Subject: Temperature screening robot for entrances

Hello,

We make access equipment for schools, clinics and offices, and sell it through dealers. They keep asking for a temperature screening robot: a friendly, robot-shaped kiosk that stands still at the entrance, reads foreheads, then shows and speaks the result. We expect to sell 1,000 a year.

It should check up to five people side by side at 2 m, and one visitor at 1 m. Readings must be within 0.5 °C while the lobby is anywhere from 15 to 30 °C. At 1 m, a primary school needs foreheads from 0.9 m above the floor, an office up to 1.9 m. The dealer sets this once, on site. It must also recognise faces in a dim lobby, read our 13.56 MHz staff cards, switch a gate through a voltage-free contact, and join the network by cable or radio. The screen is 15.6 inch, landscape.

It stands beside turnstiles and two people carry it in: at most 460 mm wide, 400 mm deep, 1,600 mm high and 35 kg. Standing free, it must not fall at a tilt of 10°. Where crowds pass, the dealer fixes it with two M8 floor anchors, and it must then take a push of 100 N at its top. The gate's lead comes up from the floor.

It is for indoor use: 230 V, 38 W at most, IP20, electrical safety to IEC 62368-1. The public must not get inside without a key. One technician with hand tools must be able to change any electronic unit on site, because our dealers have no workshop.

We aim at a works cost of €750 each. Tooling must stay under €10,000 in all, since we can't be sure the demand will last.

Please send us a proposal.

# The design

**1. Where the cameras sit, and why they tilt**

Five faces at 2 m set the lens. A 56° thermal core sees 2 × 2 m × tan 28° = 2.13 m there. Its 160 columns give 13 mm per pixel, so a forehead still fills several.

The lenses sit 1,388 mm above the floor. The picture is 3:4, so the core sees about 43° in height. At 1 m and level, that covers 0.99 to 1.79 m, which suits neither the primary school nor the office. A lens wide enough for both would need about 69° across and would coarsen the pixels to 17 mm. I keep 56° and let the cameras tilt by 10° each way, which reaches 0.77 m and 2.0 m.

The tilt is set once, so a motor would earn nothing. Both cameras share one aluminium cradle, which keeps their pictures aligned. It turns on two brass bushes between steel brackets, and two M4 thumb screws clamp it 20 mm from the pivot. At 0.3 N m of finger torque, each screw pulls about 0.3 / (0.2 × 0.004) = 375 N. With friction of 0.15, that holds 1.1 N m. The cradle weighs under 0.1 kg and its centre of gravity lies within 20 mm of the pivot, so it needs about 0.02 N m.

**2. Keeping the reading honest**

Acrylic stops long-wave infrared, so the face is open before the lenses. A foam gasket round the barrels closes the head behind it. The core's own shutter gives it a reference. A sensor over slots in the chin reads the room's air, and a foam pocket keeps the head's warm air off it.

For dim lobbies, the eyes are opal windows with white lamps. Infrared lamps shine through the pupils.

**3. A foot that holds 1.44 m upright**

The column is only 80 mm deep, so standing alone it would fall at a tilt of a few degrees. A wide hollow base would add little weight low down. I use a flat steel plate, 9.53 mm thick: 0.118 m² × 9.53 mm × 7.85 = 8.8 kg, 30% of the whole.

Six pads sit near its rim. The rear pads touch the floor up to 158 mm behind the middle. With the centre of gravity estimated at 552 mm up and 1 mm behind the middle, the robot stands a tilt of atan(157/552) = 16° backward, its weakest direction.

Two 9 mm holes, 284 mm apart, take the floor anchors. Spacers of 6.35 mm under them meet the floor once the 8 mm pads are squeezed by a fifth.

**4. Five links bolted together**

One welded body from foot to crown would be awkward to coat, and one dent would scrap it all. I split it into foot, column, chest, neck and head.

The 100 N push gives 77 N m at the waist and 31 N m at the bottom of the neck. Taken between the screw rows, that is 77,000 / 44 / 2 = 875 N on each M6 and 31,000 / 26 / 2 = 600 N on each M5. At class 8.8 their proof loads are 11,600 and 8,230 N, so both are light loads. Two dowels in each of these joints keep chest and head square.

The column is weakest beside its door, where the section modulus is about 7,700 mm³. There the push gives 135,500 / 7,700 = 18 MPa. That is about an eighth of DC01's yield of 140 MPa. The opening's sharp corners see more, which the push test has to cover.

**5. Sheet steel, because of the tooling limit**

Moulded shells would look softer, but tools for a 400 × 460 mm chest alone would break the €10,000 limit. Laser-cut and bent steel needs only jigs. Nearly all sheet pieces share one thickness, 1.52 mm. The outer skin is about 1.05 m², or 12.5 kg; twice the thickness would take the robot from 29.5 to 42 kg, over the limit.

**6. The chest is built round the screen**

The panel is 364 mm wide and its glass 370 mm, so the chest is 400 mm. The screen leans back by 5° toward a standing reader. Below it the front tucks in, and a steel-free window lets the card reader work.

A screen that hinges forward would give access from the front, but it puts a joint and moving leads on the public's side. Access is from behind instead. The rear opening is 368 mm wide, so even the panel comes out through it.

**7. Doors without hinges**

Hinge pins need fitting, and a swinging door needs room behind the robot. Each door stands on its sill, held by two hooks below and a cam lock above. Unlocked, it leans out about 4° until two stays catch behind the lintel. Then it lifts off.

**8. Mains low, heat out at the back**

The 12 V supply, fuse and switch sit in the column, and no mains lead goes further up. A screen with 3 mm holes closes the air intake below the mains parts. Screws from outside would let a visitor with a hex key in to the mains leads, insulated as their receptacles are. So the plate with the mains inlet has two studs welded to its inner face, and their nuts sit behind the locked column door.

With everything at full, the loads would take 2.8 A at 12 V, or 33.6 W. At the usual 86% efficiency the 50 W supply would then draw 33.6 / 0.86 = 39 W, just over the limit. So the main board dims the 9 W backlight by half while the eyes' lamps are lit, which leaves 29.1 W. A 60 mm fan rated at 28 m³/h blows out through the chest door. For 38 W the air warms by 4 K at free flow, and by 8 K at half of it. Foam behind the grille keeps the outgoing air from turning back.

Each kind of circuit has its own plug, so no two kinds of lead can be crossed. Six leads pass the neck. The antenna sits behind the acrylic face, in a window that keeps steel 24 mm away.

**9. Making**

- Shells, doors, ribs: DC01 sheet, laser-cut, bent, welded, ground, powder-coated white. Tongues seat the fronts and backs of chest and head in their rims.
- Foot, column end plates, neck flanges: S235 plate, laser-cut. Dowel seats are reamed after welding.
- Neck tube: sawn from S235 rectangular tube.
- Supply plate, board tray, speaker bridge, panel clamps, camera brackets: galvanised sheet, which needs no coating.
- Camera cradle: aluminium sheet, laser-cut and bent.
- Face, eyes, arms, stripe, badge, card window, reader carrier: acrylic, laser-cut.
- Interface, eye and sensor boards: FR4.
- Gaskets, tapes, baffle: die-cut foam.
- Pivot bushes: turned brass.
- Bought: cameras, main board, panel, glass, reader, supply, fan, loudspeakers, locks and fasteners.

**10. Assembly and service**

1. Screw the foot under the column and stick on its pads.
2. Fit the supply and the earth leads through the column's door opening, and the plate with the mains inlet from behind, its nuts from inside.
3. Dowel and screw on chest, neck and head.
4. Bond the glass, clamp the panel behind it, then fit reader, board tray, speaker bridge and arms.
5. Build the camera unit on the bench with its leads. Through the head's rear, fit the air sensor, the camera unit and the eye boards.
6. Bond face and eyes, plug the leads, test the earth, aim and calibrate.
7. Hang and screw the head cover, push on the doors' earth leads and test them too, then hang and lock the doors.

For service, each door's earth lead pulls off a tab. The head cover hangs on two hooks once it is unscrewed.

**11. Check against the brief**

Two changes asked for below, the head cover's lock and the supplied floor anchors, are still missing from the model and must be made before release.

- Five people at 2 m: not shown. In a view of 2.13 m, heads 0.16 m wide can be (2.13 - 0.16) / 4 = 0.49 m apart, about a man's shoulder width. If people in coats need more, the core needs a wider lens. Recognition is to be tested.
- Within 0.5 °C from 15 to 30 °C: to be tested against a blackbody. The errors of core, shutter and air sensor have to be added up first; if they exceed the limit, a blackbody must stand in the view.
- Foreheads from 0.9 to 1.9 m at 1 m: met, 0.77 to 2.0 m over both ends of the tilt, though not in one setting.
- Dim lobby: to be tested.
- Staff cards, gate contact, network: provided; the gate's lead comes up through a gland in the foot. Card and radio range are to be tested. The card window is only 0.72 m above the floor. Please tell us whether adults may reach down that far; if not, the reader must move up.
- 15.6 inch landscape screen: met, 346 × 196 mm in view. Two loudspeakers speak the result; whether they are loud enough is to be tested.
- Size: met, 414 × 361 × 1,440 mm over the arm screws and foot, of 460 × 400 × 1,600 mm allowed.
- 35 kg: met by estimate from the drawn pieces, 29.5 kg; to be weighed.
- 10° tilt: met by estimate, 16°. But standing free, 290 N × 157 / 1,440 = 32 N at the top tips it backward. The depth limit leaves little more, so busy sites need the anchors. A child can push that hard, so every robot has to come with two M8 floor anchors, which must be set wherever children or crowds pass.
- 100 N when anchored: to be tested. The column is lightly stressed, but the anchors sit well ahead of the rear pads. Their pull depends on how far the pads yield: on stiff ones it is (100 × 1,440 - 290 × 157) / 78 / 2 = 630 N each, on soft ones more. It has to be worked out for the chosen pads, and the holes moved forward, further from the rear pads, if it is too much.
- 38 W: met by the sum, and to be measured. With the eyes' lamps lit and the backlight dimmed, the supply draws 29.1 / 0.86 = 34 W. With the 7.2 W lamps off and the backlight at full, it draws (33.6 - 7.2) / 0.86 = 31 W.
- IP20: met by opening size; the largest is the unused gland's 6.5 mm bore, under the 12.5 mm limit.
- IEC 62368-1: to be tested.
- Key and hand tools: the doors have key locks, and the nuts of the plate with the mains inlet lie behind the column's. But the head cover has only six M3 screws, so a determined visitor with a hex key could open it. Missed there. Behind the cover lies only extra-low voltage. It needs a lock, and room for the lock and its keeper has to be worked out among the cameras and leads.
- Changing units on site: met but for the thermal core, through two doors, the head cover and the plate with the mains inlet. The supply's screws enter its base by only 1.7 mm and take 0.3 N m at most. To calibrate a new thermal core on site, the technician would have to bring a blackbody, which is more than a hand tool. Spare cores therefore come calibrated, with their values stored in them; a swap has to be tested before that unit counts as met.
- €750 and €10,000: not costed; both sums are due before release, at 1,000 robots a year. One main sheet thickness, uncoated inner pieces and no moulds serve both.

design.py (build123d, millimetres) builds the pieces and their assembly, and ends with product, the parts list, where each made piece names the folder of its shop programs. Its other words: bodies: what moves as one, the first standing still; joins: how the copies of a body hold; joints: a tree, each at 0 in the pose drawn; after: joints that move first; holds_by: the pair that keeps a setting, or hand, or load; lifts_off: kept on by its weight, or free to be pulled out; stops: copies that meet at the end of a range; cables: drawn only; order: each copy with the way it comes from, and how far; show: about six seconds of the product at work; comes_out: pulls right out; bends: pressed aside as the other moves; yearly: how many are made in a year; spec: the ratings, loads, sizes and flows of such a product; turn: leaves its place by turning; drives: what moves each axis. Part 1 of 3:

FILE: design.py
"""Thermal imaging screening robot: a welded sheet-steel kiosk with a camera head and a 15.6 inch screen.

Upright pieces are drawn as seen from behind: x across, y up, z toward the rear.
"""
import math

from build123d import *


# Stock and shop sizes
SHEET = 1.52  # 16 gauge steel and aluminium
HALF = SHEET / 2
DOUBLER_T = 3.04
PLATE_T = 4.76
FLANGE_T = 6.35
BEND_R = 1.6  # inside radius of small bends
CORNER_R = 10 + SHEET  # outside radius of the shells' corners
WELD_GAP = 0.2  # between pieces that are set into each other and welded
TENON_W, CHEST_TENON_X, HEAD_TENON_X = 20, 100, 40  # tongues that seat fronts and backs in their rims, ground flush with the seam
SEAM = 1  # round doors and covers
CLEAR = {2.5: 2.7, 3: 3.4, 4: 4.5, 5: 5.5, 6: 6.6, 8: 9}  # clearance holes
CLINCH_NUT = {3: (4.2, 6.3, 1.5), 4: (5.4, 7.9, 2)}  # hole, body diameter, body height
STANDOFF_D = 4.2
STUD_D = 4
WELD_STUD_HOLE = 7  # clears the stud's flange, wherever gun and brake leave the two
WELD_NUT = {6: (8, 0.75, 10, 5), 8: (10.5, 0.9, 14, 6.5)}  # DIN 929: hole, pilot height, across flats, height
ADJUSTING_SLOT = (6.5, 4.5)  # for M4 in the feet of bent pieces
DOWEL_D, DOWEL_L, DOWEL_HOLE = 4, 12, 4.3
DOWEL_SEAT = DOWEL_D - 0.03
OVERSIZE = 1.2  # on the holes in welded halves, where a doubler locates
GROMMET_HOLE, GROMMET_ROOM = 25, 34

# Foot: the right half's corners (x, y, radius), from the notch between the toes round to the heel
PAD_D, PAD_H = 40, 8
FOOT_T = 9.53
FOOT_NOTCH = (0, -56, 8)
FOOT_CORNERS = [(42, -186, 72), (174, -186, 82), (206, 175, 112)]
PADS = [(side * x, y) for side in (-1, 1) for x, y in ((130, 141), (174, 45), (130, -156))]  # at the rim, so that it stands a tilt of 15 degrees
ANCHORS = [(-142, 80), (142, 80)]  # for M8 floor anchors, which the installer sets wherever children or crowds pass
SPACER_D, SPACER_BORE = 26, 10  # under the anchors' holes; they meet the floor once the pads are squeezed by a fifth
FOOT_BOLTS, FOOT_SINK = (150, 55), 2.24 * 8  # ISO 10642 M8
INTAKE, INTAKE_LAP = (76, 44), 6  # air comes in from below
MESH_D, MESH_PITCH, MESH_GRID = 3, 4.6, (16, 9)  # IEC 62368-1: holes of 3 at most under mains parts
GLAND_X, GLAND_D, GLAND_ROOM = -56, 12, 20  # M12 x 1.5, for a gate's lead from the floor

# Column
COLUMN_Y = 2
COLUMN_W, COLUMN_TOP_W, COLUMN_D, COLUMN_H = 200, 252, 80, 654
STRIPE_W, STRIPE_H, STRIPE_T = 50, 458, 2
COLUMN_DOOR_W, COLUMN_SILL, COLUMN_LINTEL = 180, 67, 434
RIB_HEIGHTS, RIB_D, RIB_FLANGE, RIB_HOLE_X = (300, 520), 66, 16, 55
RIB_WINDOW = (170, 42)  # the harness drops through it from the waist to the door, and a hand reaches up
WAIST_BOLTS, WAIST_DOWEL_X, WAIST_AIR_X, WAIST_AIR_D = (180, 44), 68, 40, 24
COLUMN_EARTHS = [(x, y) for x in (-66, 66) for y in (92, 118)]  # for the inlet, the supply, the port plate and the door
MAINS_CLIP = (-16, 88)

# Port plate: mains inlet, rocker and network socket
PORT_Y, PORT_STUD_X = 32, 42  # the studs' nuts lie inside, behind the locked door
PORT_DROP, PORT_SIZE, PORT_WINDOW, PORT_EARTH = 4, (98, 46), (72, 36), (-12, -16)  # from the row of ports
INLET_X, INLET_CUT = -22, (22, 16)
SWITCH_X, SWITCH_TILT = -1, 11
SWITCH_CUT, SWITCH_RIM = (13, 19.2), (15, 21)  # the smallest rocker that breaks both poles
COUPLER_X, COUPLER_CUT = 19, (14.8, 16.2)

# Supply plate
SUPPLY_Y, SUPPLY_WEB, SUPPLY_W, SUPPLY_L, SUPPLY_RISE = 205, 132, 172, 130, 13
SUPPLY_STUDS = (156, 100)
PLATE_WASHER = (12, 4.3, 1)  # ISO 7093 M4: covers the wide hole and keeps the nut on the stud's full thread
PSU_Y, PSU_HOLES = 10, (62, 74)
PSU_WASHER = (9, 3.2, 0.8)  # ISO 7093 M3: keeps the screw short of the supply's live parts
FUSE_AT, FUSE_PITCH, GATE_AT = (-54, -8), 44, (53, -32)

# Doors
LOCK_DROP = 20  # from the door's upper edge to the lock
LOCK_D, LOCK_FLAT, LOCK_GRIP, LOCK_CAM, CAM_T, CAM_SQUARE = 16, 13.5, 16.2, 30, 2, 6
LOCK_PLAY, CAM_PLAY = 0.4, 0.5  # room for the coat and for the keeper's bends
STOP, LINTEL_LAP, SILL_LAP = (32, 20), 7, 18  # a stop lies along the lintel, and stands on the sill higher than the door can be lifted
HOOK_W, HOOK_ROOT, HOOK_KNEE, HOOK_REACH, HOOK_KICK = 36, 20, 3, 8, 12  # above and below the sill
COLUMN_HOOK_X, CHEST_HOOK_X, STOP_X, CHEST_STOP_X = 24, 60, 62, 122
KEEPER_L, KEEPER_TONGUE, KEEPER_LEG, KEEPER_FLANGE = 160, 60, 16, 10
DOOR_FLANGE, DOOR_LEAD = 10, 2  # folded side edges, which lean in by some degrees and lead the door between its jambs
STAY_REACH, STAY_DROP, STAY_NOSE, STAY_ARM, STAY_R = 30, 14, 7, 13, 2  # from the door's outer face and the lintel
COLUMN_DOOR_EARTH, CHEST_DOOR_EARTH = (20, 200), (-20, 160)  # above the sill

# Chest: the right half's corners (x, height, radius)
REAR = 45  # y of the chest's and the head's back
CHEST_W, CHEST_H, HIP = 400, 460, 106
CHEST_CORNERS = [(162, 0, CORNER_R), (CHEST_W / 2, HIP, CORNER_R), (CHEST_W / 2, CHEST_H, 45)]
CHEST_D = 105  # at the crease
SCREEN_LEAN, BELLY_LEAN, CREASE_R = 5, 9, 3
CHEST_SILL, CHEST_LINTEL = 17, 409
CHEST_OPENING = [(149, CHEST_SILL, 4), (184, 110, 10), (184, CHEST_LINTEL, 1)]
GRILLE_Y, GRILLE_COUNT, GRILLE_PITCH, GRILLE_SLOT = 248, 49, 6.5, 3
GRILLE_LONG, GRILLE_SHORT, GRILLE_LOBE = 98, 56, 16  # slot lengths, and slots to a lobe
BAFFLE, BAFFLE_T, FAN_WINDOW, SPEAKER_WINDOW = (320, 110), 6, (90, 62), (56, 56)  # foam behind the grille, which fills the gap to the bridge within 0.5
CHEST_EARTH_X = -124  # beside the card window

# Screen
SCREEN_UP = 178  # from the crease, along the slope
GLASS, GLASS_T, SCREEN_TAPE_T = (370, 216), 2, 1
PANEL = (363.8, 215.9, 9.3)  # 15.6 inch industrial panel
VIEWING = (346, 196)
LEDGE = (392, 266)
GASKET, GASKET_T, GASKET_SET = (362, 212), 4, 2.6  # free and squeezed
STUD_ROW, CLAMP_X, CLAMP_W, TRAY_STUD_X, REST_X = 123, 168, 20, 90, 130
BADGE_UP, BADGE, BADGE_T = 143, (40, 20), 2
CARD_DOWN, CARD_H, CARD_TOP_W, CARD_BOTTOM_W, CARD_T = 58, 62, 114, 82, 2
CARRIER, CARRIER_T, CARRIER_STUD_X = (160, 76), 3, 70

# Board tray and speaker bridge
TRAY_Y, TRAY_DEPTH, TRAY_W, TRAY_LEG_Y = 283, 58, 310, 114.5
BRIDGE_Y = GRILLE_Y - TRAY_Y
MAIN_AT, MAIN_SIZE = (0, BRIDGE_Y), (146, 100)  # its heat sink stands in the fan's mouth
IO_AT, IO_SIZE = (-88, 64), (100, 80)
BOARD_T, BOARD_RIM, BOARD_CORNER, BOARD_STANDOFF = 1.6, 4, 2, 8
TRAY_VENT_AT, TRAY_SLOT, TRAY_SLOT_PITCH, TRAY_SLOT_GRID = (56, 62), (20, 5), (16, 24), (10, 3)
TRAY_CLIP = (-112, -92)
BRIDGE_WEB, BRIDGE_W, BRIDGE_L, BRIDGE_RISE, BRIDGE_SCREWS = 268, 306, 74, 50, (290, 44)
SPEAKER_X, SPEAKER_CUT, SPEAKER_PITCH = 100, 48, 42
FAN_BORE, FAN_PITCH, FAN_T = 57, 50, 15

# Arms: y to the rear and height in the chest
ARM_T, ARM_W = 5, 46
SHOULDER, SHOULDER_D = (5, 340), 80
HAND, HAND_D = (4, 184), 64
WRIST = (4, 204)

# Neck
NECK_Y, NECK_W, NECK_D, NECK_H, NECK_WALL, NECK_R = 5, 120.65, 50.8, 36, 2.5, 8
NECK_BOLTS, NECK_DOWEL_X = (88, 26), 28

# Head: the right half's corners (x, height, radius)
HEAD_H, HEAD_D = 272, 80
HEAD_CORNERS = [(116, 0, 22), (160, 179, CORNER_R), (80, HEAD_H, CORNER_R)]
FACE_INSET, FACE_T, FACE_TAPE_INSET, FACE_TAPE_T = 11, 3, 12, 0.5
COVER_INSET, COVER_SCREW_INSET, COVER_LEDGE_INSET = 18, 27, 35
COVER_HOOK_X, COVER_HOOK_Y = 100, 150  # unscrewed, the cover hangs by these
COVER_HOOK_W, COVER_HOOK_THROAT, COVER_HOOK_DEPTH, COVER_HOOK_LIP = 14, 5.5, 13, 7
COVER_LUG, COVER_NOTCH = (36, 16), (20, 5)  # on the ledge, for the hooks; in the cover's lower edge, for a finger
EYE_X, EYE_Y, EYE, EYE_WINDOW = 75, 168, (40, 50), (32, 42)
PUPIL_D, PUPIL_DROP, INLAY_GAP = 20, 8, 0.2
LENS_Y, LENS_X, LENS_WINDOW, LENS_OPENING = 220, 11, (48, 23), (52, 27)  # both lenses see their whole field at either end of the aim
EYE_BOARD, EYE_HOLE_X, HEAD_STANDOFF = (60, 50), 25, 12
CHIN_VENT_X, CHIN_VENT, CHIN_VENT_PITCH = 80, (30, 3), 7  # the fan draws room air in here, past the air sensor
SENSOR_BOARD, SENSOR_HOLE_Y, SENSOR_STANDOFF = (32, 58), 25, 6
SENSOR_CHIP_Y, SENSOR_SLOT_X, SENSOR_SLOT = -5, 8, (18, 3)  # the air leaves the pocket on both sides of the chip
POCKET, POCKET_WALL, POCKET_T = (32, 42), 5, 6
ANTENNA_AT, ANTENNA_SIZE, ANTENNA_WINDOW = (-62, 85), (24, 7, 1), (80, 56)  # behind the acrylic face, 24 clear of steel
HEAD_CLIP = (12, 84)

# Camera unit: z from the inside of the head's front
AIM = 10  # degrees up and down
PIVOT_Z, CLAMP_RADIUS, CLAMP_ANGLE, CLAMP_SLOT = 11, 20, 30, 4.3
CRADLE_W, CRADLE_L, BRACKET_ABOVE, BRACKET_BELOW = 80, 50, 24, 68
BRACKET_PLAY = 0.05  # set by sliding each bracket up to the cradle
BRACKET_STUDS = [(x, y) for x in (-28, 28) for y in (-60, -36)]  # under the cradle, where a socket reaches them
BRACKET_X = CRADLE_W / 2 + BRACKET_PLAY + SHEET
BUSH_D, BUSH_PLAY, BUSH_L, BUSH_FLANGE, BUSH_BORE, BUSH_CHAMFER = 8, 0.05, 1.9, (10.5, 1), 4.2, 0.3
CAMERA_BACK, CAMERA_STANDOFF, CORE_STANDOFF = 24.6, 6, 12
CRADLE_BACK = CAMERA_BACK + CAMERA_STANDOFF
CORE_BACK = CRADLE_BACK - CORE_STANDOFF
CAMERA_HOLES = [(x, y) for x in (-16, 16) for y in (-16, 16)]
CORE_HOLES = [(-5, -19), (-5, 19)]
CAMERA_SOCKET, CORE_SOCKET = (0, 0), (-4, 0)
CRADLE_WINDOW_X, CRADLE_WINDOW = -3, (54, 20)  # a finger reaches both cameras' plugs through it
SHUTTER_ARM, SHUTTER_SWING, SHUTTER_Z = 11, 40, 6.3
LENS_GASKET, LENS_GASKET_T, LENS_GASKET_HOLE, LENS_BARREL = (60, 35), 4, 12.7, 14

# Plugs (width, thickness, depth in the socket) and the sockets on the boards (plug, x, y, turn)
# Each kind of circuit has a plug of its own, so that no two kinds of lead can be crossed: JST VH, XH (named by their poles alone) and PH
PLUGS = {"VH 2-pole": (7.9, 7, 8),
         **{f"{poles}-pole": (2.5 * poles + 0.8, 4.2, 5.5) for poles in (2, 3, 4, 5)},
         **{f"PH {poles}-pole": (2 * poles + 1.8, 3.2, 4.5) for poles in (2, 3, 4, 5, 6)}}
VH_PITCH, VH_HOLE = 3.96, 1.7
LVDS, CAMERA_PLUG = (22, 4.2, 5.5), (6, 3, 3)
RJ45, USB = (11.9, 7, 12), (12, 4.5, 10)  # IEC 60603-7 and USB type A
LATCH_L, LATCH_W, LATCH_BARB = 7, 3.2, 0.6
SOCKET_FLOOR, PLUG_GRIP = 1.5, 3
IO_SOCKETS = {"feed": ("VH 2-pole", 0, -33, 0), "io 12 V": ("4-pole", 43, 14, 90), "io bus": ("PH 3-pole", 43, -8, 90), "io sensor": ("PH 4-pole", 26, 33, 0),
              "fan": ("2-pole", 24, -33, 0), "gate": ("5-pole", -26, -33, 0), "io left eye": ("3-pole", -14, 33, 0), "io right eye": ("3-pole", 4, 33, 0)}
MAIN_ROW = 45  # both rows of sockets lie beside the bridge
MAIN_SOCKETS = {"main 12 V": ("4-pole", -54, MAIN_ROW, 0), "main bus": ("PH 3-pole", -36, MAIN_ROW, 0), "main backlight": ("PH 6-pole", 55, MAIN_ROW, 0),
                "left speaker": ("PH 2-pole", -52, -MAIN_ROW, 0), "main reader": ("PH 5-pole", -26, -MAIN_ROW, 0), "right speaker": ("PH 2-pole", 52, -MAIN_ROW, 0)}
MAIN_LVDS, MAIN_LAN_X, MAIN_USB_X, MAIN_AERIAL = (31, MAIN_ROW, 0), 4, (-12, 7), (-26, MAIN_ROW)
PANEL_LVDS, PANEL_BACKLIGHT = (168, 70, 90), ("PH 6-pole", 168, 30, 90)
EYE_SOCKET, SENSOR_SOCKET, READER_SOCKET = ("3-pole", 0, 20, 0), ("PH 4-pole", 0, 11, 0), ("PH 5-pole", -26, 12, 0)

UP = (Align.CENTER, Align.CENTER, Align.MIN)
DOWN = (Align.CENTER, Align.CENTER, Align.MAX)
FLIP = Rot(0, 180, 0)


def sin(degrees):
    return math.sin(math.radians(degrees))


def cos(degrees):
    return math.cos(math.radians(degrees))


def tan(degrees):
    return math.tan(math.radians(degrees))


def four(pitches, centre=(0, 0)):
    """The corners of a rectangular hole pattern."""
    return [(centre[0] + i * pitches[0] / 2, centre[1] + j * pitches[1] / 2) for i in (-1, 1) for j in (-1, 1)]


def pair(x, y=0):
    return [(-x, y), (x, y)]


def board_holes(size, centre=(0, 0)):
    return four([side - 2 * BOARD_RIM for side in size], centre)


def facing_rear(y, z):
    return Location(Plane((0, y, z), x_dir=(-1, 0, 0), z_dir=(0, 1, 0)))


def on(frame, points, z=0, turn=Rot(0, 0, 0)):
    """Places at these points of a frame."""
    return [frame * Pos(x, y, z) * turn for x, y in points]


def series(plug):
    return "XH" if plug[0].isdigit() else plug[:2]


def seat(frame, socket, z):
    x, y, turn = socket[-3:]
    return frame * Pos(x, y, z) * Rot(0, 0, turn)


# Where the links and their mounting faces lie
FOOT_TOP = PAD_H + FOOT_T
WAIST = FOOT_TOP + COLUMN_H
COLLAR = WAIST + CHEST_H
CHIN = COLLAR + NECK_H
COLUMN = facing_rear(COLUMN_Y + COLUMN_D / 2, FOOT_TOP)
COLUMN_FRONT = COLUMN * Pos(0, 0, SHEET - COLUMN_D)
SUPPLY = COLUMN_FRONT * Pos(0, SUPPLY_Y, SUPPLY_RISE)
PORTS = COLUMN * Pos(0, PORT_Y, SHEET)
COLUMN_DOOR = COLUMN * Pos(0, COLUMN_SILL, 0)
COLUMN_LOCK = COLUMN * Pos(0, COLUMN_LINTEL - LOCK_DROP, 0) * Rot(0, 0, 90)
CHEST = facing_rear(REAR, WAIST)
CHEST_DOOR = CHEST * Pos(0, CHEST_SILL, 0)
CHEST_LOCK = CHEST * Pos(0, CHEST_LINTEL - LOCK_DROP, 0) * Rot(0, 0, 90)
SCREEN_IN_CHEST = Pos(0, HIP, -CHEST_D) * Rot(SCREEN_LEAN, 0, 0) * Pos(0, SCREEN_UP, SHEET)
BELLY_IN_CHEST = Pos(0, HIP, -CHEST_D) * Rot(-BELLY_LEAN, 0, 0) * Pos(0, -CARD_DOWN, SHEET)
TRAY_IN_CHEST = Pos(0, TRAY_Y, -TRAY_DEPTH)
SCREEN, BELLY, TRAY = CHEST * SCREEN_IN_CHEST, CHEST * BELLY_IN_CHEST, CHEST * TRAY_IN_CHEST
DISPLAY = SCREEN * Pos(0, 0, SHEET + GASKET_SET)
READER = BELLY * Pos(0, 0, CARRIER_T)
MAIN = TRAY * Pos(*MAIN_AT, BOARD_STANDOFF - SHEET)
IO = TRAY * Pos(*IO_AT, BOARD_STANDOFF - SHEET)
BRIDGE = TRAY * Pos(0, BRIDGE_Y, BRIDGE_RISE)
FAN = BRIDGE * Pos(0, 0, -SHEET) * Rot(180, 0, 0)
SPEAKERS = on(BRIDGE, pair(SPEAKER_X))
HEAD = facing_rear(REAR, CHIN)
FACE = HEAD * Pos(0, 0, SHEET - HEAD_D)
EYES = on(FACE, pair(EYE_X, EYE_Y), HEAD_STANDOFF - SHEET + BOARD_T, FLIP)
CHIN_VENTS = Pos(-CHIN_VENT_X, NECK_Y, CHIN)
SENSOR = CHIN_VENTS * Pos(0, 0, SENSOR_STANDOFF + BOARD_T) * FLIP
CAMERA = FACE * Pos(0, LENS_Y, 0)
CORE, COLOUR = on(CAMERA, pair(LENS_X))
CLAMP_Y, CLAMP_Z = -CLAMP_RADIUS * cos(CLAMP_ANGLE), PIVOT_Z + CLAMP_RADIUS * sin(CLAMP_ANGLE)


def door_tilt(height):
    """How far an unlocked door leans out until the noses of its stays meet the lintel."""
    up, back = height + STAY_NOSE - STAY_R, STAY_REACH + STAY_R
    return math.degrees(math.atan2(back, up) - math.asin((SHEET + STAY_R) / math.hypot(up, back)))


COLUMN_TILT, CHEST_TILT = door_tilt(COLUMN_LINTEL - COLUMN_SILL), door_tilt(CHEST_LINTEL - CHEST_SILL)


# Sketches that several pieces share

def inset_corners(corners, inset):
    """All corners of a symmetric outline, moved in by inset, with their radii."""
    whole = corners + [(-x, y, r) for x, y, r in corners[::-1] if x]
    moved = []
    for before, (x, y, r), after in zip(whole[-1:] + whole, whole, whole[1:] + whole[:1]):
        a = Vector(before[1] - y, x - before[0]).normalized()
        b = Vector(y - after[1], after[0] - x).normalized()
        shift = (a + b) * (inset / (1 + a.dot(b)))
        moved.append((x + shift.X, y + shift.Y, max(r - inset, min(r, 3))))
    return moved


def figure(corners, inset=0):
    """A symmetric outline with rounded corners."""
    moved = inset_corners(corners, inset)
    with BuildSketch() as outline:
        with BuildLine():
            FilletPolyline([c[:2] for c in moved], radius=[c[2] for c in moved], close=True)
        make_face()
    return outline.sketch


def folded(*points, radius=BEND_R):
    """The section of bent sheet whose middle runs through the points."""
    with BuildSketch() as section:
        with BuildLine():
            FilletPolyline(*points, radius=radius + HALF)
        trace(line_width=SHEET)
    return section.sketch


def hat(web, width, rise):
    """A hat section: its top lies at 0, its feet stand at -rise."""
    leg, foot = web / 2 - HALF, HALF - rise
    return folded((-width / 2, foot), (-leg, foot), (-leg, -HALF), (leg, -HALF), (leg, foot), (width / 2, foot))


def column_half(height):
    return (COLUMN_W + (COLUMN_TOP_W - COLUMN_W) * height / COLUMN_H) / 2


def column_outline(inset=0, beyond=0):
    with BuildSketch() as outline:
        side = [(column_half(h) - inset, h) for h in (-beyond, COLUMN_H + beyond)]
        Polygon(*side, *[(-x, h) for x, h in side[::-1]], align=None)
    return outline.sketch


def column_section(height):
    """What fits inside the column at this height."""
    x, y = column_half(height) - SHEET - WELD_GAP, COLUMN_D / 2 - SHEET
    return figure([(x, -y, CORNER_R - SHEET), (x, y, 3)])


def joint_holes(bolts, bolt_d, dowel_x, dowel_d, bore):
    """The holes of a bolted and dowelled joint, round its cable way."""
    with BuildSketch() as holes:
        Circle(bore / 2)
        with Locations(four(bolts)):
            Circle(bolt_d / 2)
        with Locations(pair(dowel_x)):
            Circle(dowel_d / 2)
    return holes.sketch


def waist_holes(bore, bolt_d=CLEAR[6], dowel_d=DOWEL_HOLE, more=0):
    with BuildSketch() as holes:
        add(joint_holes(WAIST_BOLTS, bolt_d + more, WAIST_DOWEL_X, dowel_d + more, bore))
        with Locations(pair(WAIST_AIR_X)):
            Circle(WAIST_AIR_D / 2)
    return holes.sketch


def neck_holes(bore, bolt_d=CLEAR[5], dowel_d=DOWEL_HOLE, more=0):
    return joint_holes(NECK_BOLTS, bolt_d + more, NECK_DOWEL_X, dowel_d + more, bore)


def tenons(x, height, play=0):
    """Two tongues into a shell's floor and two into its roof; with play, their notches."""
    with BuildSketch() as tongues:
        with Locations(four((2 * x, height - 2 * SHEET), (0, height / 2))):
            Rectangle(TENON_W + 2 * play, 2 * SHEET)
    return tongues.sketch


COLUMN_OPENING = [(COLUMN_DOOR_W / 2, COLUMN_SILL, 1), (COLUMN_DOOR_W / 2, COLUMN_LINTEL, 1)]


def card_outline(inset=0):
    return figure([(CARD_BOTTOM_W / 2, -CARD_H / 2, 6), (CARD_TOP_W / 2, CARD_H / 2, 6)], inset)


def face_windows():
    """The openings behind the face, for the lenses, the eyes' lamps and the antenna."""
    with BuildSketch() as windows:
        with Locations((0, LENS_Y)):
            SlotOverall(*LENS_OPENING)
        with Locations(pair(EYE_X, EYE_Y)):
            SlotOverall(EYE_WINDOW[1], EYE_WINDOW[0], rotation=90)
        with Locations(ANTENNA_AT):
            RectangleRounded(*ANTENNA_WINDOW, 6)
    return windows.sketch


COVER_SCREWS = [(x, y) for x, y, _ in inset_corners(HEAD_CORNERS, COVER_SCREW_INSET + 1)]
HEAD_STANDOFFS = [(x + dx, EYE_Y) for x in (-EYE_X, EYE_X) for dx in (-EYE_HOLE_X, EYE_HOLE_X)]
SENSOR_HOLES = [(0, -SENSOR_HOLE_Y), (0, SENSOR_HOLE_Y)]
FUSE_HOLES = [(0, -FUSE_PITCH / 2), (0, FUSE_PITCH / 2)]
SUPPLY_NUTS = [(FUSE_AT[0] + x, FUSE_AT[1] + y) for x, y in FUSE_HOLES] + [GATE_AT]
HEAD_STUDS = [(x, LENS_Y + y) for x, y in BRACKET_STUDS] + [HEAD_CLIP]
CLAMP_STUDS, TRAY_STUDS = four((2 * CLAMP_X, 2 * STUD_ROW)), four((2 * TRAY_STUD_X, 2 * STUD_ROW))
LEDGE_STUDS = CLAMP_STUDS + TRAY_STUDS + pair((PANEL[0] + STUD_D) / 2 + 0.5) + pair(REST_X, -(PANEL[1] + STUD_D) / 2 - 0.1)  # the last four centre and carry the panel
TRAY_STANDOFFS = board_holes(MAIN_SIZE, MAIN_AT) + board_holes(IO_SIZE, IO_AT)
SPEAKER_SCREWS = [p for centre in pair(SPEAKER_X) for p in four((SPEAKER_PITCH, SPEAKER_PITCH), centre)]
CAMERA_STANDOFFS = [(x + LENS_X, y) for x, y in CAMERA_HOLES]
CORE_STANDOFFS = [(x - LENS_X, y) for x, y in CORE_HOLES]


# Foot and column

def make_foot():
    with BuildPart() as foot:
        with BuildSketch():
            add(figure([FOOT_NOTCH] + FOOT_CORNERS))
            with Locations(ANCHORS):
                Circle(CLEAR[8] / 2, mode=Mode.SUBTRACT)
            with Locations((0, COLUMN_Y)):
                RectangleRounded(*INTAKE, 3, mode=Mode.SUBTRACT)
        extrude(amount=FOOT_T)
        with Locations((GLAND_X, COLUMN_Y)):
            Hole(GLAND_D / 2)
        with Locations(on(Pos(), four(FOOT_BOLTS, (0, COLUMN_Y)), 0, FLIP)):
            CounterSinkHole(CLEAR[8] / 2, FOOT_SINK / 2, counter_sink_angle=90)
    return foot.part


def make_anchor_spacer():
    with BuildPart() as spacer:
        Cylinder(SPACER_D / 2, FLANGE_T, align=UP)
        Hole(SPACER_BORE / 2)
    return spacer.part


def make_column_shell():
    with BuildPart() as room:
        extrude(column_outline(SHEET, beyond=20), COLUMN_D - SHEET, dir=(0, 0, -1))
        fillet(room.edges().group_by(Axis.Z)[0].sort_by(SortBy.LENGTH)[-2:], CORNER_R - SHEET)
    with BuildPart() as shell:
        extrude(column_outline(beyond=10), COLUMN_D, dir=(0, 0, -1))
        fillet(shell.edges().group_by(Axis.Z)[0].sort_by(SortBy.LENGTH)[-2:], CORNER_R)
        add(room.part, mode=Mode.SUBTRACT)
        Box(2 * COLUMN_TOP_W, COLUMN_H, 3 * COLUMN_D, align=(Align.CENTER, Align.MIN, Align.CENTER), mode=Mode.INTERSECT)
    return shell.part


def make_column_back():
    with BuildPart() as back:
        with BuildSketch():
            add(column_outline(SHEET + WELD_GAP))
            add(figure(COLUMN_OPENING), mode=Mode.SUBTRACT)
            with Locations((0, PORT_Y - PORT_DROP)):
                RectangleRounded(*PORT_WINDOW, 2, mode=Mode.SUBTRACT)
            with Locations(pair(PORT_STUD_X, PORT_Y)):
                Circle(WELD_STUD_HOLE / 2, mode=Mode.SUBTRACT)
        extrude(amount=-SHEET)
    return back.part


def make_bottom_plate():
    with BuildPart() as plate:
        with BuildSketch():
            add(column_section(0))
            RectangleRounded(*INTAKE, 3, mode=Mode.SUBTRACT)
        extrude(amount=PLATE_T)
        with Locations(four(FOOT_BOLTS)):
            Hole(WELD_NUT[8][0] / 2)
        with Locations((GLAND_X, 0)):
            Hole(GLAND_ROOM / 2)
    return plate.part


def make_intake_screen():  # shuts the floor of the mains bay to all but air
    with BuildPart() as screen:
        with BuildSketch():
            RectangleRounded(INTAKE[0] + 2 * INTAKE_LAP, INTAKE[1] + 2 * INTAKE_LAP, 3)
            with GridLocations(MESH_PITCH, MESH_PITCH, *MESH_GRID):
                Circle(MESH_D / 2, mode=Mode.SUBTRACT)
        extrude(amount=SHEET)
    return screen.part


def make_top_plate():
    with BuildPart() as plate:
        with BuildSketch():
            add(column_section(COLUMN_H - PLATE_T))
            add(waist_holes(GROMMET_ROOM, WELD_NUT[6][0], DOWEL_SEAT), mode=Mode.SUBTRACT)
        extrude(amount=PLATE_T)
    return plate.part


def rib(height):
    """A shelf across the column; its flanges point down and stop short of the rounded corners."""
    half, leg = column_half(height - SHEET) - SHEET - WELD_GAP, RIB_D / 2 - HALF
    with BuildPart() as shelf:
        with BuildSketch(Plane.YZ):
            add(folded((-leg, -RIB_FLANGE), (-leg, -HALF), (leg, -HALF), (leg, -RIB_FLANGE)))
        extrude(amount=half, both=True)
        with Locations(four((2 * half, RIB_D))):
            Box(24, 24, 3 * RIB_FLANGE, mode=Mode.SUBTRACT)
    return shelf.part


def make_lower_rib():
    with BuildPart() as shelf:
        add(rib(RIB_HEIGHTS[0]))
        with Locations(pair(RIB_HOLE_X) + [(0, 0)]):
            Hole(GROMMET_HOLE / 2)
    return shelf.part


def make_upper_rib():
    with BuildPart() as shelf:
        add(rib(RIB_HEIGHTS[1]))
        with BuildSketch():
            RectangleRounded(*RIB_WINDOW, 10)
        extrude(amount=-SHEET, mode=Mode.SUBTRACT)
    return shelf.part


def make_stripe():
    with BuildPart() as stripe:
        with BuildSketch():
            Rectangle(STRIPE_W, STRIPE_H - STRIPE_W / 2, align=(Align.CENTER, Align.MIN))
            with Locations((0, STRIPE_H - STRIPE_W / 2)):
                Circle(STRIPE_W / 2)
        extrude(amount=STRIPE_T)
    return stripe.part


def make_port_plate():
    with BuildPart() as plate:
        with BuildSketch():
            with Locations((0, -PORT_DROP)):
                RectangleRounded(*PORT_SIZE, 3)
            for x, cut in ((INLET_X, INLET_CUT), (SWITCH_X, SWITCH_CUT), (COUPLER_X, COUPLER_CUT)):
                with Locations((x, 0)):
                    Rectangle(*cut, mode=Mode.SUBTRACT)
        extrude(amount=-SHEET)
    return plate.part


def make_supply_plate():
    with BuildPart() as plate:
        with BuildSketch(Plane.XZ):
            add(hat(SUPPLY_WEB, SUPPLY_W, SUPPLY_RISE))
        extrude(amount=SUPPLY_L / 2, both=True)
        with Locations(four(SUPPLY_STUDS)):
            Hole(WELD_STUD_HOLE / 2)
        with Locations(four(PSU_HOLES, (0, PSU_Y))):
            Hole(CLEAR[3] / 2)
        with Locations(SUPPLY_NUTS):
            Hole(CLINCH_NUT[3][0] / 2)
    return plate.part


# Doors

def folded_door(opening, foot_x):
    """A door that stands on two feet on the sill at y = 0. Each folded edge ends in a stay, whose nose catches behind the lintel."""
    sill, (jamb, lintel, _) = opening[0][1], opening[-1]
    height, start, edge = lintel - sill, opening[-2][1] - sill + SEAM, jamb - SEAM - HALF
    top, arm, nose, back = height - SEAM, height - STAY_DROP, height + STAY_NOSE, -STAY_REACH - STAY_ARM
    tip, flat = edge - (1 - back) * tan(DOOR_LEAD), edge - (BEND_R + HALF) * tan(45 + DOOR_LEAD / 2)
    with BuildPart() as door:
        with BuildSketch(Plane.XZ):
            add(folded((-tip, back - 1 - HALF), (-edge, -HALF), (edge, -HALF), (tip, back - 1 - HALF)))
        extrude(amount=-nose)
        with BuildSketch(Plane.YZ) as outline:
            Polygon((start, 0), (start, -DOOR_FLANGE), (arm - STAY_ARM - STAY_REACH, -DOOR_FLANGE), (arm - STAY_ARM, back), (nose, back),
                    (nose, -STAY_REACH), (arm, -STAY_REACH), (arm, -DOOR_FLANGE), (top, -DOOR_FLANGE), (top, 0), align=None)
            fillet(outline.vertices().filter_by_position(Axis.Y, back - 1, -1), STAY_R)
        extrude(amount=jamb, both=True, mode=Mode.INTERSECT)
        with BuildSketch():
            add(figure([(x, y - sill, r) for x, y, r in opening], SEAM))
            Rectangle(2 * flat, 2 * height, mode=Mode.INTERSECT)
            with Locations(pair(foot_x, SEAM)):
                Rectangle(10, 2 * SEAM)
        extrude(amount=-SHEET)
        with BuildSketch(Plane((0, height - LOCK_DROP, 0))):
            Circle((LOCK_D + LOCK_PLAY) / 2)
            Rectangle(LOCK_FLAT + LOCK_PLAY, 2 * LOCK_D, mode=Mode.INTERSECT)
        extrude(amount=-SHEET, mode=Mode.SUBTRACT)
    return door.part


def make_column_door():
    return folded_door(COLUMN_OPENING, STOP_X)


def make_chest_door():
    with BuildPart() as door:
        add(folded_door(CHEST_OPENING, CHEST_STOP_X))
        with BuildSketch():
            for k in range(-(GRILLE_COUNT // 2), GRILLE_COUNT // 2 + 1):
                off_crest = abs((k + GRILLE_LOBE / 2) % GRILLE_LOBE - GRILLE_LOBE / 2) / (GRILLE_LOBE / 2)
                with Locations((k * GRILLE_PITCH, GRILLE_Y - CHEST_SILL)):
                    SlotOverall(GRILLE_LONG - (GRILLE_LONG - GRILLE_SHORT) * off_crest, GRILLE_SLOT, rotation=90)
        extrude(amount=-SHEET, mode=Mode.SUBTRACT)
    return door.part


def make_grille_baffle():  # ducts fan and loudspeakers to the grille and shuts its other slots, so that air is drawn from foot and chin
    with BuildPart() as baffle:
        with BuildSketch():
            RectangleRounded(*BAFFLE, 4)
            RectangleRounded(*FAN_WINDOW, 4, mode=Mode.SUBTRACT)
            with Locations(pair(SPEAKER_X)):
                RectangleRounded(*SPEAKER_WINDOW, 4, mode=Mode.SUBTRACT)
        extrude(amount=BAFFLE_T)
    return baffle.part


def make_door_hook():  # its kicked tongue slips behind the sill
    with BuildPart() as hook:
        with BuildSketch(Plane.YZ):
            add(folded((HOOK_ROOT, -HALF), (HOOK_KNEE, -HALF), (-HOOK_REACH, -HALF - (HOOK_KNEE + HOOK_REACH) * tan(HOOK_KICK))))
        extrude(amount=HOOK_W / 2, both=True)
    return hook.part


def make_door_stop():
    with BuildPart() as stop:
        with BuildSketch():
            RectangleRounded(*STOP, 2)
        extrude(amount=-SHEET)
    return stop.part


def make_lock_keeper():  # a rail that stiffens the lintel; the lock's cam turns up behind its tongue
    web, deep = LOCK_CAM - LOCK_DROP + 6, SHEET + HALF + CAM_PLAY - LOCK_GRIP
    with BuildPart() as keeper:
        with BuildSketch(Plane.YZ):
            add(folded((web + KEEPER_LEG, -HALF), (web, -HALF), (web, deep), (0, deep)))
        extrude(amount=KEEPER_L / 2, both=True)
        with Locations([(x, 0, -KEEPER_FLANGE) for x, _ in pair((KEEPER_L + KEEPER_TONGUE) / 2)]):
            Box(KEEPER_L, 4 * web, LOCK_GRIP, align=DOWN, mode=Mode.SUBTRACT)
    return keeper.part


# Chest

def chest_profile(inset=0):
    """The front's line from the waist over the crease to the top, as (height, z), running a little past both ends."""
    below, above = HIP + 5, CHEST_H - HIP + 5
    return [(HIP - below, below * tan(BELLY_LEAN) - CHEST_D + inset / cos(BELLY_LEAN)), (HIP, inset - CHEST_D),
            (HIP + above, above * tan(SCREEN_LEAN) - CHEST_D + inset / cos(SCREEN_LEAN))]


def level(height, y):
    """A horizontal plane in the chest or the head, with its origin under the product's y."""
    return Plane((0, height, y - REAR), x_dir=(1, 0, 0), z_dir=(0, 1, 0))


def half_band(corners):
    """One half of a shell's rim; the halves are butt-welded at top and bottom, and ground flush."""
    with BuildSketch() as band:
        add(figure(corners))
        add(figure(corners, SHEET), mode=Mode.SUBTRACT)
        split(bisect_by=Plane.YZ)
    return band.sketch


def make_right_chest_side():
    front = chest_profile()
    with BuildPart() as band:
        extrude(half_band(CHEST_CORNERS), CHEST_D, dir=(0, 0, -1))
        with BuildSketch(Plane.YZ):
            Polygon(*front, (front[-1][0], 0), (front[0][0], 0), align=None)
        extrude(amount=CHEST_W, both=True, mode=Mode.INTERSECT)
        extrude(tenons(CHEST_TENON_X, CHEST_H, WELD_GAP), SHEET, dir=(0, 0, -1), mode=Mode.SUBTRACT)
        with BuildSketch(Plane.YZ.offset(CHEST_TENON_X)):
            Polygon(*chest_profile(-SHEET), *chest_profile(SHEET)[::-1], align=None)
        extrude(amount=TENON_W / 2 + WELD_GAP, both=True, mode=Mode.SUBTRACT)
        with BuildSketch(level(0, COLUMN_Y)):
            add(waist_holes(GROMMET_HOLE, more=OVERSIZE))
        with BuildSketch(level(CHEST_H - SHEET, NECK_Y)):
            add(neck_holes(GROMMET_HOLE, more=OVERSIZE))
        extrude(amount=SHEET, mode=Mode.SUBTRACT)
        with BuildSketch(Plane.YZ):
            with Locations([(height, y - REAR) for y, height in (SHOULDER, WRIST)]):
                Circle(CLINCH_NUT[4][0] / 2)
        extrude(amount=CHEST_W, both=True, mode=Mode.SUBTRACT)
    return band.part


def make_left_chest_side():
    with BuildPart() as band:
        add(make_right_chest_side())
        mirror(about=Plane.YZ, mode=Mode.REPLACE)
    return band.part


def make_chest_front():
    with BuildPart() as front:
        with BuildSketch(Plane.YZ):
            add(folded(*chest_profile(HALF), radius=CREASE_R))
        extrude(amount=CHEST_W / 2, both=True)
        with BuildSketch():
            add(figure(CHEST_CORNERS, SHEET + WELD_GAP))
            add(tenons(CHEST_TENON_X, CHEST_H))
        extrude(amount=-2 * CHEST_D, mode=Mode.INTERSECT)
        with BuildSketch(Plane(SCREEN_IN_CHEST)):
            RectangleRounded(GLASS[0] + 2 * SEAM, GLASS[1] + 2 * SEAM, 2)
        with BuildSketch(Plane(BELLY_IN_CHEST)):
            add(card_outline())
        extrude(amount=2 * SHEET, both=True, mode=Mode.SUBTRACT)
    return front.part


def make_chest_back():
    with BuildPart() as back:
        with BuildSketch():
            add(figure(CHEST_CORNERS, SHEET + WELD_GAP))
            add(tenons(CHEST_TENON_X, CHEST_H))
            add(figure(CHEST_OPENING), mode=Mode.SUBTRACT)
        extrude(amount=-SHEET)
    return back.part


def make_waist_doubler():
    with BuildPart() as doubler:
        with BuildSketch():
            RectangleRounded(WAIST_BOLTS[0] + 40, WAIST_BOLTS[1] + 18, 5)
            add(waist_holes(GROMMET_ROOM), mode=Mode.SUBTRACT)
        extrude(amount=DOUBLER_T)
    return doubler.part


def make_neck_doubler():
    with BuildPart() as doubler:
        with BuildSketch():
            RectangleRounded(NECK_BOLTS[0] + 36, NECK_BOLTS[1] + 28, 5)
            add(neck_holes(GROMMET_ROOM), mode=Mode.SUBTRACT)
        extrude(amount=DOUBLER_T)
    return doubler.part


def make_screen_ledge():
    with BuildPart() as ledge:
        with BuildSketch():
            RectangleRounded(*LEDGE, 4)
            RectangleRounded(VIEWING[0] + 2, VIEWING[1] + 2, 2, mode=Mode.SUBTRACT)
        extrude(amount=SHEET)
        with Locations(LEDGE_STUDS):
            Hole(STUD_D / 2)
    return ledge.part


def foam_frame(size, thickness):
    with BuildPart() as frame:
        with BuildSketch():
            RectangleRounded(*size, 2)
            RectangleRounded(*VIEWING, 1, mode=Mode.SUBTRACT)
        extrude(amount=thickness)
    return frame.part


def make_screen_tape():
    return foam_frame(GLASS, SCREEN_TAPE_T)


def make_panel_gasket():
    return foam_frame(GASKET, GASKET_T)


def make_panel_clamp():
    wall, top = PANEL[1] / 2 + BEND_R + HALF - STUD_ROW, GASKET_SET + PANEL[2] + HALF
    with BuildPart() as clamp:
        with BuildSketch(Plane.YZ):
            add(folded((9, HALF), (wall, HALF), (wall, top), (wall - 11, top)))
        extrude(amount=CLAMP_W / 2, both=True)
        Hole(CLEAR[4] / 2)
    return clamp.part


def make_board_tray():  # its legs are unequal, so that the boards stand square to the door
    ledge = TRAY_IN_CHEST.inverse() * SCREEN_IN_CHEST
    feet = [(ledge * Pos(0, y, SHEET + HALF)).position for y in (-LEDGE[1] / 2, -TRAY_LEG_Y, TRAY_LEG_Y, LEDGE[1] / 2)]
    a, b, c, d = [(p.Y, p.Z) for p in feet]
    with BuildPart() as tray:
        with BuildSketch(Plane.YZ):
            add(folded(a, b, (b[0], -HALF), (c[0], -HALF), c, d))
        extrude(amount=TRAY_W / 2, both=True)
        with BuildSketch():
            with Locations(TRAY_STANDOFFS):
                Circle(STANDOFF_D / 2)
            with Locations(four(BRIDGE_SCREWS, (0, BRIDGE_Y))):
                Circle(CLINCH_NUT[4][0] / 2)
            with Locations(TRAY_CLIP):
                Circle(STUD_D / 2)
            with Locations(TRAY_VENT_AT), GridLocations(*TRAY_SLOT_PITCH, *TRAY_SLOT_GRID):
                SlotOverall(*TRAY_SLOT, rotation=45)  # the fan draws the panel's heat through these
        extrude(amount=-SHEET, mode=Mode.SUBTRACT)
        with Locations(on(ledge, TRAY_STUDS, 2 * SHEET)):
            Hole(CLEAR[5] / 2, SHEET)  # wide enough for the scatter of four bends
    return tray.part


def make_speaker_bridge():
    with BuildPart() as bridge:
        with BuildSketch(Plane.XZ):
            add(hat(BRIDGE_WEB, BRIDGE_W, BRIDGE_RISE))
        extrude(amount=BRIDGE_L / 2, both=True)
        Hole(FAN_BORE / 2)
        with Locations(pair(SPEAKER_X)):
            Hole(SPEAKER_CUT / 2)
        with Locations(SPEAKER_SCREWS):
            Hole(CLINCH_NUT[3][0] / 2)
        with Locations(four((FAN_PITCH, FAN_PITCH))):
            Hole(CLEAR[4] / 2)
        with BuildSketch():
            with Locations(four(BRIDGE_SCREWS)):
                SlotOverall(*ADJUSTING_SLOT)
        extrude(amount=-BRIDGE_RISE, mode=Mode.SUBTRACT)
    return bridge.part


def make_badge():
    with BuildPart() as badge:
        with BuildSketch():
            SlotOverall(*BADGE)
        extrude(amount=BADGE_T)
    return badge.part


def make_card_window():
    with BuildPart() as window:
        extrude(card_outline(0.3), CARD_T, dir=(0, 0, -1))
    return window.part


def make_reader_carrier():
    with BuildPart() as carrier:
        with BuildSketch():
            RectangleRounded(*CARRIER, 6)
        extrude(amount=CARRIER_T)
        with Locations(pair(CARRIER_STUD_X)):
            Hole(WELD_STUD_HOLE / 2)
    return carrier.part


def make_arm():
    with BuildPart() as arm:
        with BuildSketch() as outline:
            with Locations(SHOULDER):
                Circle(SHOULDER_D / 2)
            with Locations(HAND):
                Circle(HAND_D / 2)
            with Locations((SHOULDER[0] + 3, HAND[1])):
                Rectangle(ARM_W, SHOULDER[1] - HAND[1], align=(Align.CENTER, Align.MIN))
            fillet(outline.vertices().filter_by_position(Axis.Y, HAND[1] + 5, SHOULDER[1] - 5), 20)
            with Locations((HAND[0] + 15, HAND[1] - 7)):
                SlotOverall(26, 12, rotation=90, mode=Mode.SUBTRACT)  # between thumb and fingers
        extrude(amount=ARM_T)
        with Locations(SHOULDER, WRIST):
            Hole(CLEAR[4] / 2)
    return arm.part


# Neck and head

def make_neck_tube():
    with BuildPart() as tube:
        with BuildSketch():
            RectangleRounded(NECK_W, NECK_D, NECK_R)
            offset(amount=-NECK_WALL, mode=Mode.SUBTRACT)
        extrude(amount=NECK_H)
    return tube.part


def make_neck_flange():
    inset = NECK_WALL + WELD_GAP
    with BuildPart() as flange:
        with BuildSketch():
            RectangleRounded(NECK_W - 2 * inset, NECK_D - 2 * inset, NECK_R - inset)
            add(neck_holes(GROMMET_ROOM, 5, DOWEL_SEAT), mode=Mode.SUBTRACT)
        extrude(amount=FLANGE_T)
    return flange.part


def make_head_side():
    with BuildPart() as band:
        extrude(half_band(HEAD_CORNERS), HEAD_D, dir=(0, 0, -1))
        with BuildSketch(Plane.XY.offset(-SHEET), Plane.XY.offset(-HEAD_D)):
            add(tenons(HEAD_TENON_X, HEAD_H, WELD_GAP))
        with BuildSketch(level(0, NECK_Y)):
            add(neck_holes(GROMMET_HOLE, more=OVERSIZE))
            with Locations((CHIN_VENT_X, 0)), Locations(SENSOR_HOLES):
                Circle(STANDOFF_D / 2)
            with Locations((CHIN_VENT_X, 0)), GridLocations(CHIN_VENT_PITCH, 0, 3, 1):
                SlotOverall(*CHIN_VENT, rotation=90)
        extrude(amount=SHEET, mode=Mode.SUBTRACT)
    return band.part


def make_head_front():
    with BuildPart() as front:
        with BuildSketch():
            add(figure(HEAD_CORNERS, SHEET + WELD_GAP))
            add(tenons(HEAD_TENON_X, HEAD_H))
            add(face_windows(), mode=Mode.SUBTRACT)
        extrude(amount=-SHEET)
        with Locations(HEAD_STANDOFFS):
            Hole(STANDOFF_D / 2)
        with Locations(HEAD_STUDS):
            Hole(STUD_D / 2)
    return front.part


def make_head_back():
    with BuildPart() as back:
        with BuildSketch():
            add(figure(HEAD_CORNERS, SHEET + WELD_GAP))
            add(tenons(HEAD_TENON_X, HEAD_H))
            add(figure(HEAD_CORNERS, COVER_INSET), mode=Mode.SUBTRACT)
        extrude(amount=-SHEET)
    return back.part


def make_head_ledge():
    with BuildPart() as ledge:
        with BuildSketch():
            add(figure(HEAD_CORNERS, 5))
            add(figure(HEAD_CORNERS, COVER_LEDGE_INSET), mode=Mode.SUBTRACT)
            with Locations(pair(COVER_HOOK_X + COVER_HOOK_W / 2, COVER_HOOK_Y)):
                RectangleRounded(*COVER_LUG, 1, align=(Align.CENTER, Align.MAX))
        extrude(amount=-SHEET)
        with Locations(COVER_SCREWS):
            Hole(CLINCH_NUT[3][0] / 2)
    return ledge.part


def make_head_cover():
    with BuildPart() as cover:
        with BuildSketch():
            add(figure(HEAD_CORNERS, COVER_INSET + SEAM))
            with Locations((0, COVER_INSET + SEAM)):
                SlotOverall(COVER_NOTCH[0], 2 * COVER_NOTCH[1], mode=Mode.SUBTRACT)
        extrude(amount=-SHEET)
        with Locations(COVER_SCREWS):
            Hole(CLEAR[3] / 2)
    return cover.part


def make_cover_hook():  # its throat lies on a lug of the ledge at y = 0
    with BuildPart() as hook:
        with BuildSketch(Plane.XZ):
            add(folded((-COVER_HOOK_W, -HALF), (0, -HALF), (0, -COVER_HOOK_DEPTH - 1)))
        extrude(amount=HOOK_ROOT, both=True)
        with BuildSketch(Plane.YZ) as outline:
            Polygon((HOOK_ROOT, 0), (0, 0), (0, -COVER_HOOK_THROAT), (-COVER_HOOK_LIP, -COVER_HOOK_THROAT), (-COVER_HOOK_LIP, -COVER_HOOK_DEPTH), (HOOK_ROOT, -COVER_HOOK_DEPTH), align=None)
            fillet(outline.vertices().group_by(Axis.X)[0], 2)
        extrude(amount=2 * COVER_HOOK_W, both=True, mode=Mode.INTERSECT)
    return hook.part


def make_sensor_pocket():  # foam walls between a chin vent and the sensor board keep the head's own air off the chip
    with BuildPart() as pocket:
        with BuildSketch():
            RectangleRounded(*POCKET, 2)
            RectangleRounded(POCKET[0] - 2 * POCKET_WALL, POCKET[1] - 2 * POCKET_WALL, 1, mode=Mode.SUBTRACT)
        extrude(amount=POCKET_T)
    return pocket.part


def make_face_tape():
    with BuildPart() as tape:
        with BuildSketch():
            add(figure(HEAD_CORNERS, FACE_TAPE_INSET))
            add(face_windows(), mode=Mode.SUBTRACT)
        extrude(amount=FACE_TAPE_T)
    return tape.part


def make_face_panel():  # open before the lenses, since acrylic stops long-wave infrared
    with BuildPart() as face:
        with BuildSketch():
            add(figure(HEAD_CORNERS, FACE_INSET))
            with Locations((0, LENS_Y)):
                SlotOverall(*LENS_WINDOW, mode=Mode.SUBTRACT)
            with Locations(pair(EYE_X, EYE_Y)):
                Ellipse(EYE[0] / 2, EYE[1] / 2, mode=Mode.SUBTRACT)
        extrude(amount=FACE_T)
    return face.part


def make_eye():  # opal diffuser for the white fill lamps
    with BuildPart() as eye:
        with BuildSketch():
            Ellipse(EYE[0] / 2 - INLAY_GAP, EYE[1] / 2 - INLAY_GAP)
        extrude(amount=FACE_T)
        with Locations((0, -PUPIL_DROP)):
            Hole(PUPIL_D / 2)
    return eye.part


def make_pupil():  # filter that passes the infrared fill lamps
    with BuildPart() as pupil:
        Cylinder(PUPIL_D / 2 - INLAY_GAP, FACE_T, align=UP)
    return pupil.part


# Camera unit

def make_right_camera_bracket():
    ear, reach, toe = BRACKET_X - HALF, CLAMP_Z + 12, BRACKET_STUDS[-1][0] - 10
    swing = AIM - math.degrees((CLAMP_SLOT - 4) / 2 / CLAMP_RADIUS)  # the slot's ends are the stops
    with BuildPart() as bracket:
        with BuildSketch(Plane.XZ):
            add(folded((toe, HALF), (ear, HALF), (ear, reach)))
        extrude(amount=BRACKET_BELOW, both=True)
        with BuildSketch(Plane.YZ):
            Polygon((-BRACKET_BELOW, 0), (BRACKET_ABOVE, 0), (BRACKET_ABOVE, 12), (8, reach), (-28, reach), (-BRACKET_BELOW, 10), align=None)
            with Locations((0, PIVOT_Z)):
                Circle(BUSH_D / 2, mode=Mode.SUBTRACT)
            with BuildLine(mode=Mode.PRIVATE):
                track = CenterArc((0, PIVOT_Z), CLAMP_RADIUS, 180 - CLAMP_ANGLE - swing, 2 * swing)
            SlotArc(track, CLAMP_SLOT, mode=Mode.SUBTRACT)
        extrude(amount=2 * BRACKET_X, both=True, mode=Mode.INTERSECT)
        with BuildSketch():
            with Locations((0, LENS_GASKET[1] / 2)):
                RectangleRounded(LENS_GASKET[0] + 2, 2 * LENS_GASKET[1] + 2, 4)
            with Locations(BRACKET_STUDS):
                SlotOverall(*ADJUSTING_SLOT)
        extrude(amount=SHEET, mode=Mode.SUBTRACT)
    return bracket.part


def make_left_camera_bracket():
    with BuildPart() as bracket:
        add(make_right_camera_bracket())
        mirror(about=Plane.YZ, mode=Mode.REPLACE)
    return bracket.part

def make_camera_cradle():
    ear, nose, end, web = CRADLE_W / 2 - HALF, PIVOT_Z - 7, CRADLE_L / 2, CRADLE_BACK - HALF
    with BuildPart() as cradle:
        with BuildSketch(Plane.XZ):
            add(folded((-ear, nose), (-ear, web), (ear, web), (ear, nose)))
        extrude(amount=end, both=True)
        with BuildSketch(Plane.YZ):
            Polygon((-7, nose), (7, nose), (end, CLAMP_Z), (end, CRADLE_BACK), (-end, CRADLE_BACK), (-end, CLAMP_Z - 7), align=None)
            with Locations((0, PIVOT_Z), (CLAMP_Y, CLAMP_Z)):
                Circle(CLINCH_NUT[4][0] / 2, mode=Mode.SUBTRACT)
        extrude(amount=CRADLE_W, both=True, mode=Mode.INTERSECT)
        with BuildSketch(Plane.XY.offset(CRADLE_BACK)):
            with Locations((CRADLE_WINDOW_X, 0)):
                RectangleRounded(*CRADLE_WINDOW, 5)
            with Locations(CAMERA_STANDOFFS + CORE_STANDOFFS):
                Circle(STANDOFF_D / 2)
        extrude(amount=-SHEET, mode=Mode.SUBTRACT)
    return cradle.part


def make_pivot_bush():
    flange_r, flange_t, r, bore = BUSH_FLANGE[0] / 2, BUSH_FLANGE[1], (BUSH_D - BUSH_PLAY) / 2, BUSH_BORE / 2
    with BuildPart() as bush:
        with BuildSketch(Plane.XZ):
            Polygon((bore, 0), (r - BUSH_CHAMFER, 0), (r, BUSH_CHAMFER), (r, BUSH_L), (flange_r, BUSH_L), (flange_r, BUSH_L + flange_t), (bore, BUSH_L + flange_t), align=None)
        revolve(axis=Axis.Z)
    return bush.part


def make_lens_gasket():  # it grips both lens barrels
    with BuildPart() as gasket:
        with BuildSketch():
            RectangleRounded(*LENS_GASKET, 4)
        extrude(amount=LENS_GASKET_T)
        with Locations(pair(LENS_X)):
            Hole(LENS_GASKET_HOLE / 2)
    return gasket.part


# Circuit boards

def bare_board(size, holes):
    with BuildPart() as board:
        with BuildSketch():
            RectangleRounded(*size, BOARD_CORNER)
        extrude(amount=BOARD_T)
        with Locations(holes):
            Hole(1.6)
    return board.part


def make_interface_board():
    with BuildPart() as board:
        add(bare_board(IO_SIZE, board_holes(IO_SIZE)))
        with Locations(IO_SOCKETS["feed"][1:3]), Locations(pair(VH_PITCH / 2)):
            Hole(VH_HOLE / 2)
    return board.part


def make_eye_board():
    return bare_board(EYE_BOARD, pair(EYE_HOLE_X))


def make_sensor_board():
    with BuildPart() as board:
        add(bare_board(SENSOR_BOARD, SENSOR_HOLES))
        with BuildSketch():
            with Locations(pair(SENSOR_SLOT_X, SENSOR_CHIP_Y)):
                SlotOverall(*SENSOR_SLOT, rotation=90)
        extrude(amount=BOARD_T, mode=Mode.SUBTRACT)
    return board.part


# Bought fasteners

def make_cap_screw(d, length):  # ISO 4762
    head, key = {5: (8.5, 4), 6: (10, 5)}[d]
    with BuildPart() as screw:
        Cylinder(head / 2, d, align=UP)
        Cylinder(d / 2, length, align=DOWN)
        chamfer(screw.edges().group_by(Axis.Z)[0] + screw.edges().group_by(Axis.Z)[-1], 0.1 * d)
        with BuildSketch(Plane.XY.offset(d)):
            RegularPolygon(key / 2, 6, major_radius=False)
        extrude(amount=-0.55 * d, mode=Mode.SUBTRACT)
    return screw.part


def make_button_screw(d, length):  # ISO 7380
    head, key, high = {2.5: (4.7, 1.5, 1.5), 3: (5.7, 2, 1.65), 4: (7.6, 2.5, 2.2)}[d]
    with BuildPart() as screw:
        with BuildSketch(Plane.XZ):
            with BuildLine():
                Polyline((0.2 * head, high), (0, high), (0, -length), (0.38 * d, -length), (d / 2, 0.12 * d - length), (d / 2, 0), (head / 2, 0), (head / 2, 0.15 * high))
                RadiusArc((0.2 * head, high), (head / 2, 0.15 * high), 0.6 * head)
            make_face()
        revolve(axis=Axis.Z)
        with BuildSketch(Plane.XY.offset(high)):
            RegularPolygon(key / 2, 6, major_radius=False)
        extrude(amount=-0.6 * high, mode=Mode.SUBTRACT)
    return screw.part


def make_foot_screw():  # ISO 10642 M8 x 25
    with BuildPart() as screw:
        with BuildSketch(Plane.XZ):
            Polygon((0, 0), (0, -25), (3.2, -25), (4, -24.2), (4, -4.96), (8.96, 0), align=None)
        revolve(axis=Axis.Z)
        with BuildSketch():
            RegularPolygon(2.5, 6, major_radius=False)
        extrude(amount=-3.5, mode=Mode.SUBTRACT)
    return screw.part


def make_weld_nut(d):  # DIN 929
    hole, pilot, flats, high = WELD_NUT[d]
    with BuildPart() as nut:
        with BuildSketch():
            RegularPolygon(flats / 2, 6, major_radius=False)
        extrude(amount=high)
        Cylinder(hole / 2 - 0.05, pilot, align=DOWN)
        Hole(d / 2)
    return nut.part


def make_flange_nut():  # M4, serrated
    with BuildPart() as nut:
        with BuildSketch():
            RegularPolygon(3.5, 6, major_radius=False)
        extrude(amount=4.6)
        Cylinder(5, 0.8, align=UP)
        with Locations((0, 0, 0.8)):
            Cone(5, 3.4, 0.7, align=UP)
        Hole(2)
    return nut.part


def make_ring(outside, bore, high):  # washers and self-clinching standoffs
    with BuildPart() as ring:
        Cylinder(outside / 2, high, align=UP)
        Hole(bore / 2)
    return ring.part


def make_clinch_nut(d):
    hole, body, high = CLINCH_NUT[d]
    with BuildPart() as nut:
        Cylinder(body / 2, high, align=UP)
        Cylinder(hole / 2, 0.9, align=DOWN)
        Hole(d / 2)
    return nut.part


def make_clinch_stud():  # M4 x 12
    with BuildPart() as stud:
        Cylinder(STUD_D / 2, 12, align=UP)
        chamfer(stud.edges().group_by(Axis.Z)[-1], 0.45)
    return stud.part


def make_weld_stud():  # ISO 13918 PT M4 x 10
    with BuildPart() as stud:
        Cylinder(2.75, 1, align=UP)
        Cylinder(STUD_D / 2, 10, align=UP)
        chamfer(stud.edges().group_by(Axis.Z)[-1], 0.4)
    return stud.part


def make_dowel():  # ISO 2338
    with BuildPart() as dowel:
        Cylinder(DOWEL_D / 2, DOWEL_L, align=UP)
        chamfer(dowel.edges().filter_by(GeomType.CIRCLE), 0.4)
    return dowel.part


def make_thumb_screw():  # DIN 464 M4 x 8
    with BuildPart() as screw:
        with Locations((0, 0, 9.5)):
            Cylinder(8, 3.5, align=DOWN)
        chamfer(screw.edges().filter_by(GeomType.CIRCLE), 0.4)
        with Locations((0, 0, 8)), PolarLocations(8, 30):
            Box(0.6, 0.6, 4, rotation=(0, 0, 45), mode=Mode.SUBTRACT)
        Cylinder(4, 8, align=UP)
        Cylinder(2, 8, align=DOWN)
        chamfer(screw.edges().group_by(Axis.Z)[0], 0.4)
    return screw.part


# Bought fittings

def make_foot_pad():
    with BuildPart() as pad:
        Cone(0.42 * PAD_D, PAD_D / 2, PAD_H, align=DOWN)
    return pad.part


def make_grommet():  # the panel lies between z = 0 and -SHEET
    with BuildPart() as grommet:
        with Locations((0, 0, 1), (0, 0, -SHEET - 1)):
            Cylinder(15, 2)
        fillet(grommet.edges().filter_by(GeomType.CIRCLE), 0.8)
        Cylinder(GROMMET_HOLE / 2, SHEET, align=DOWN)
        Hole(9.5)
    return grommet.part
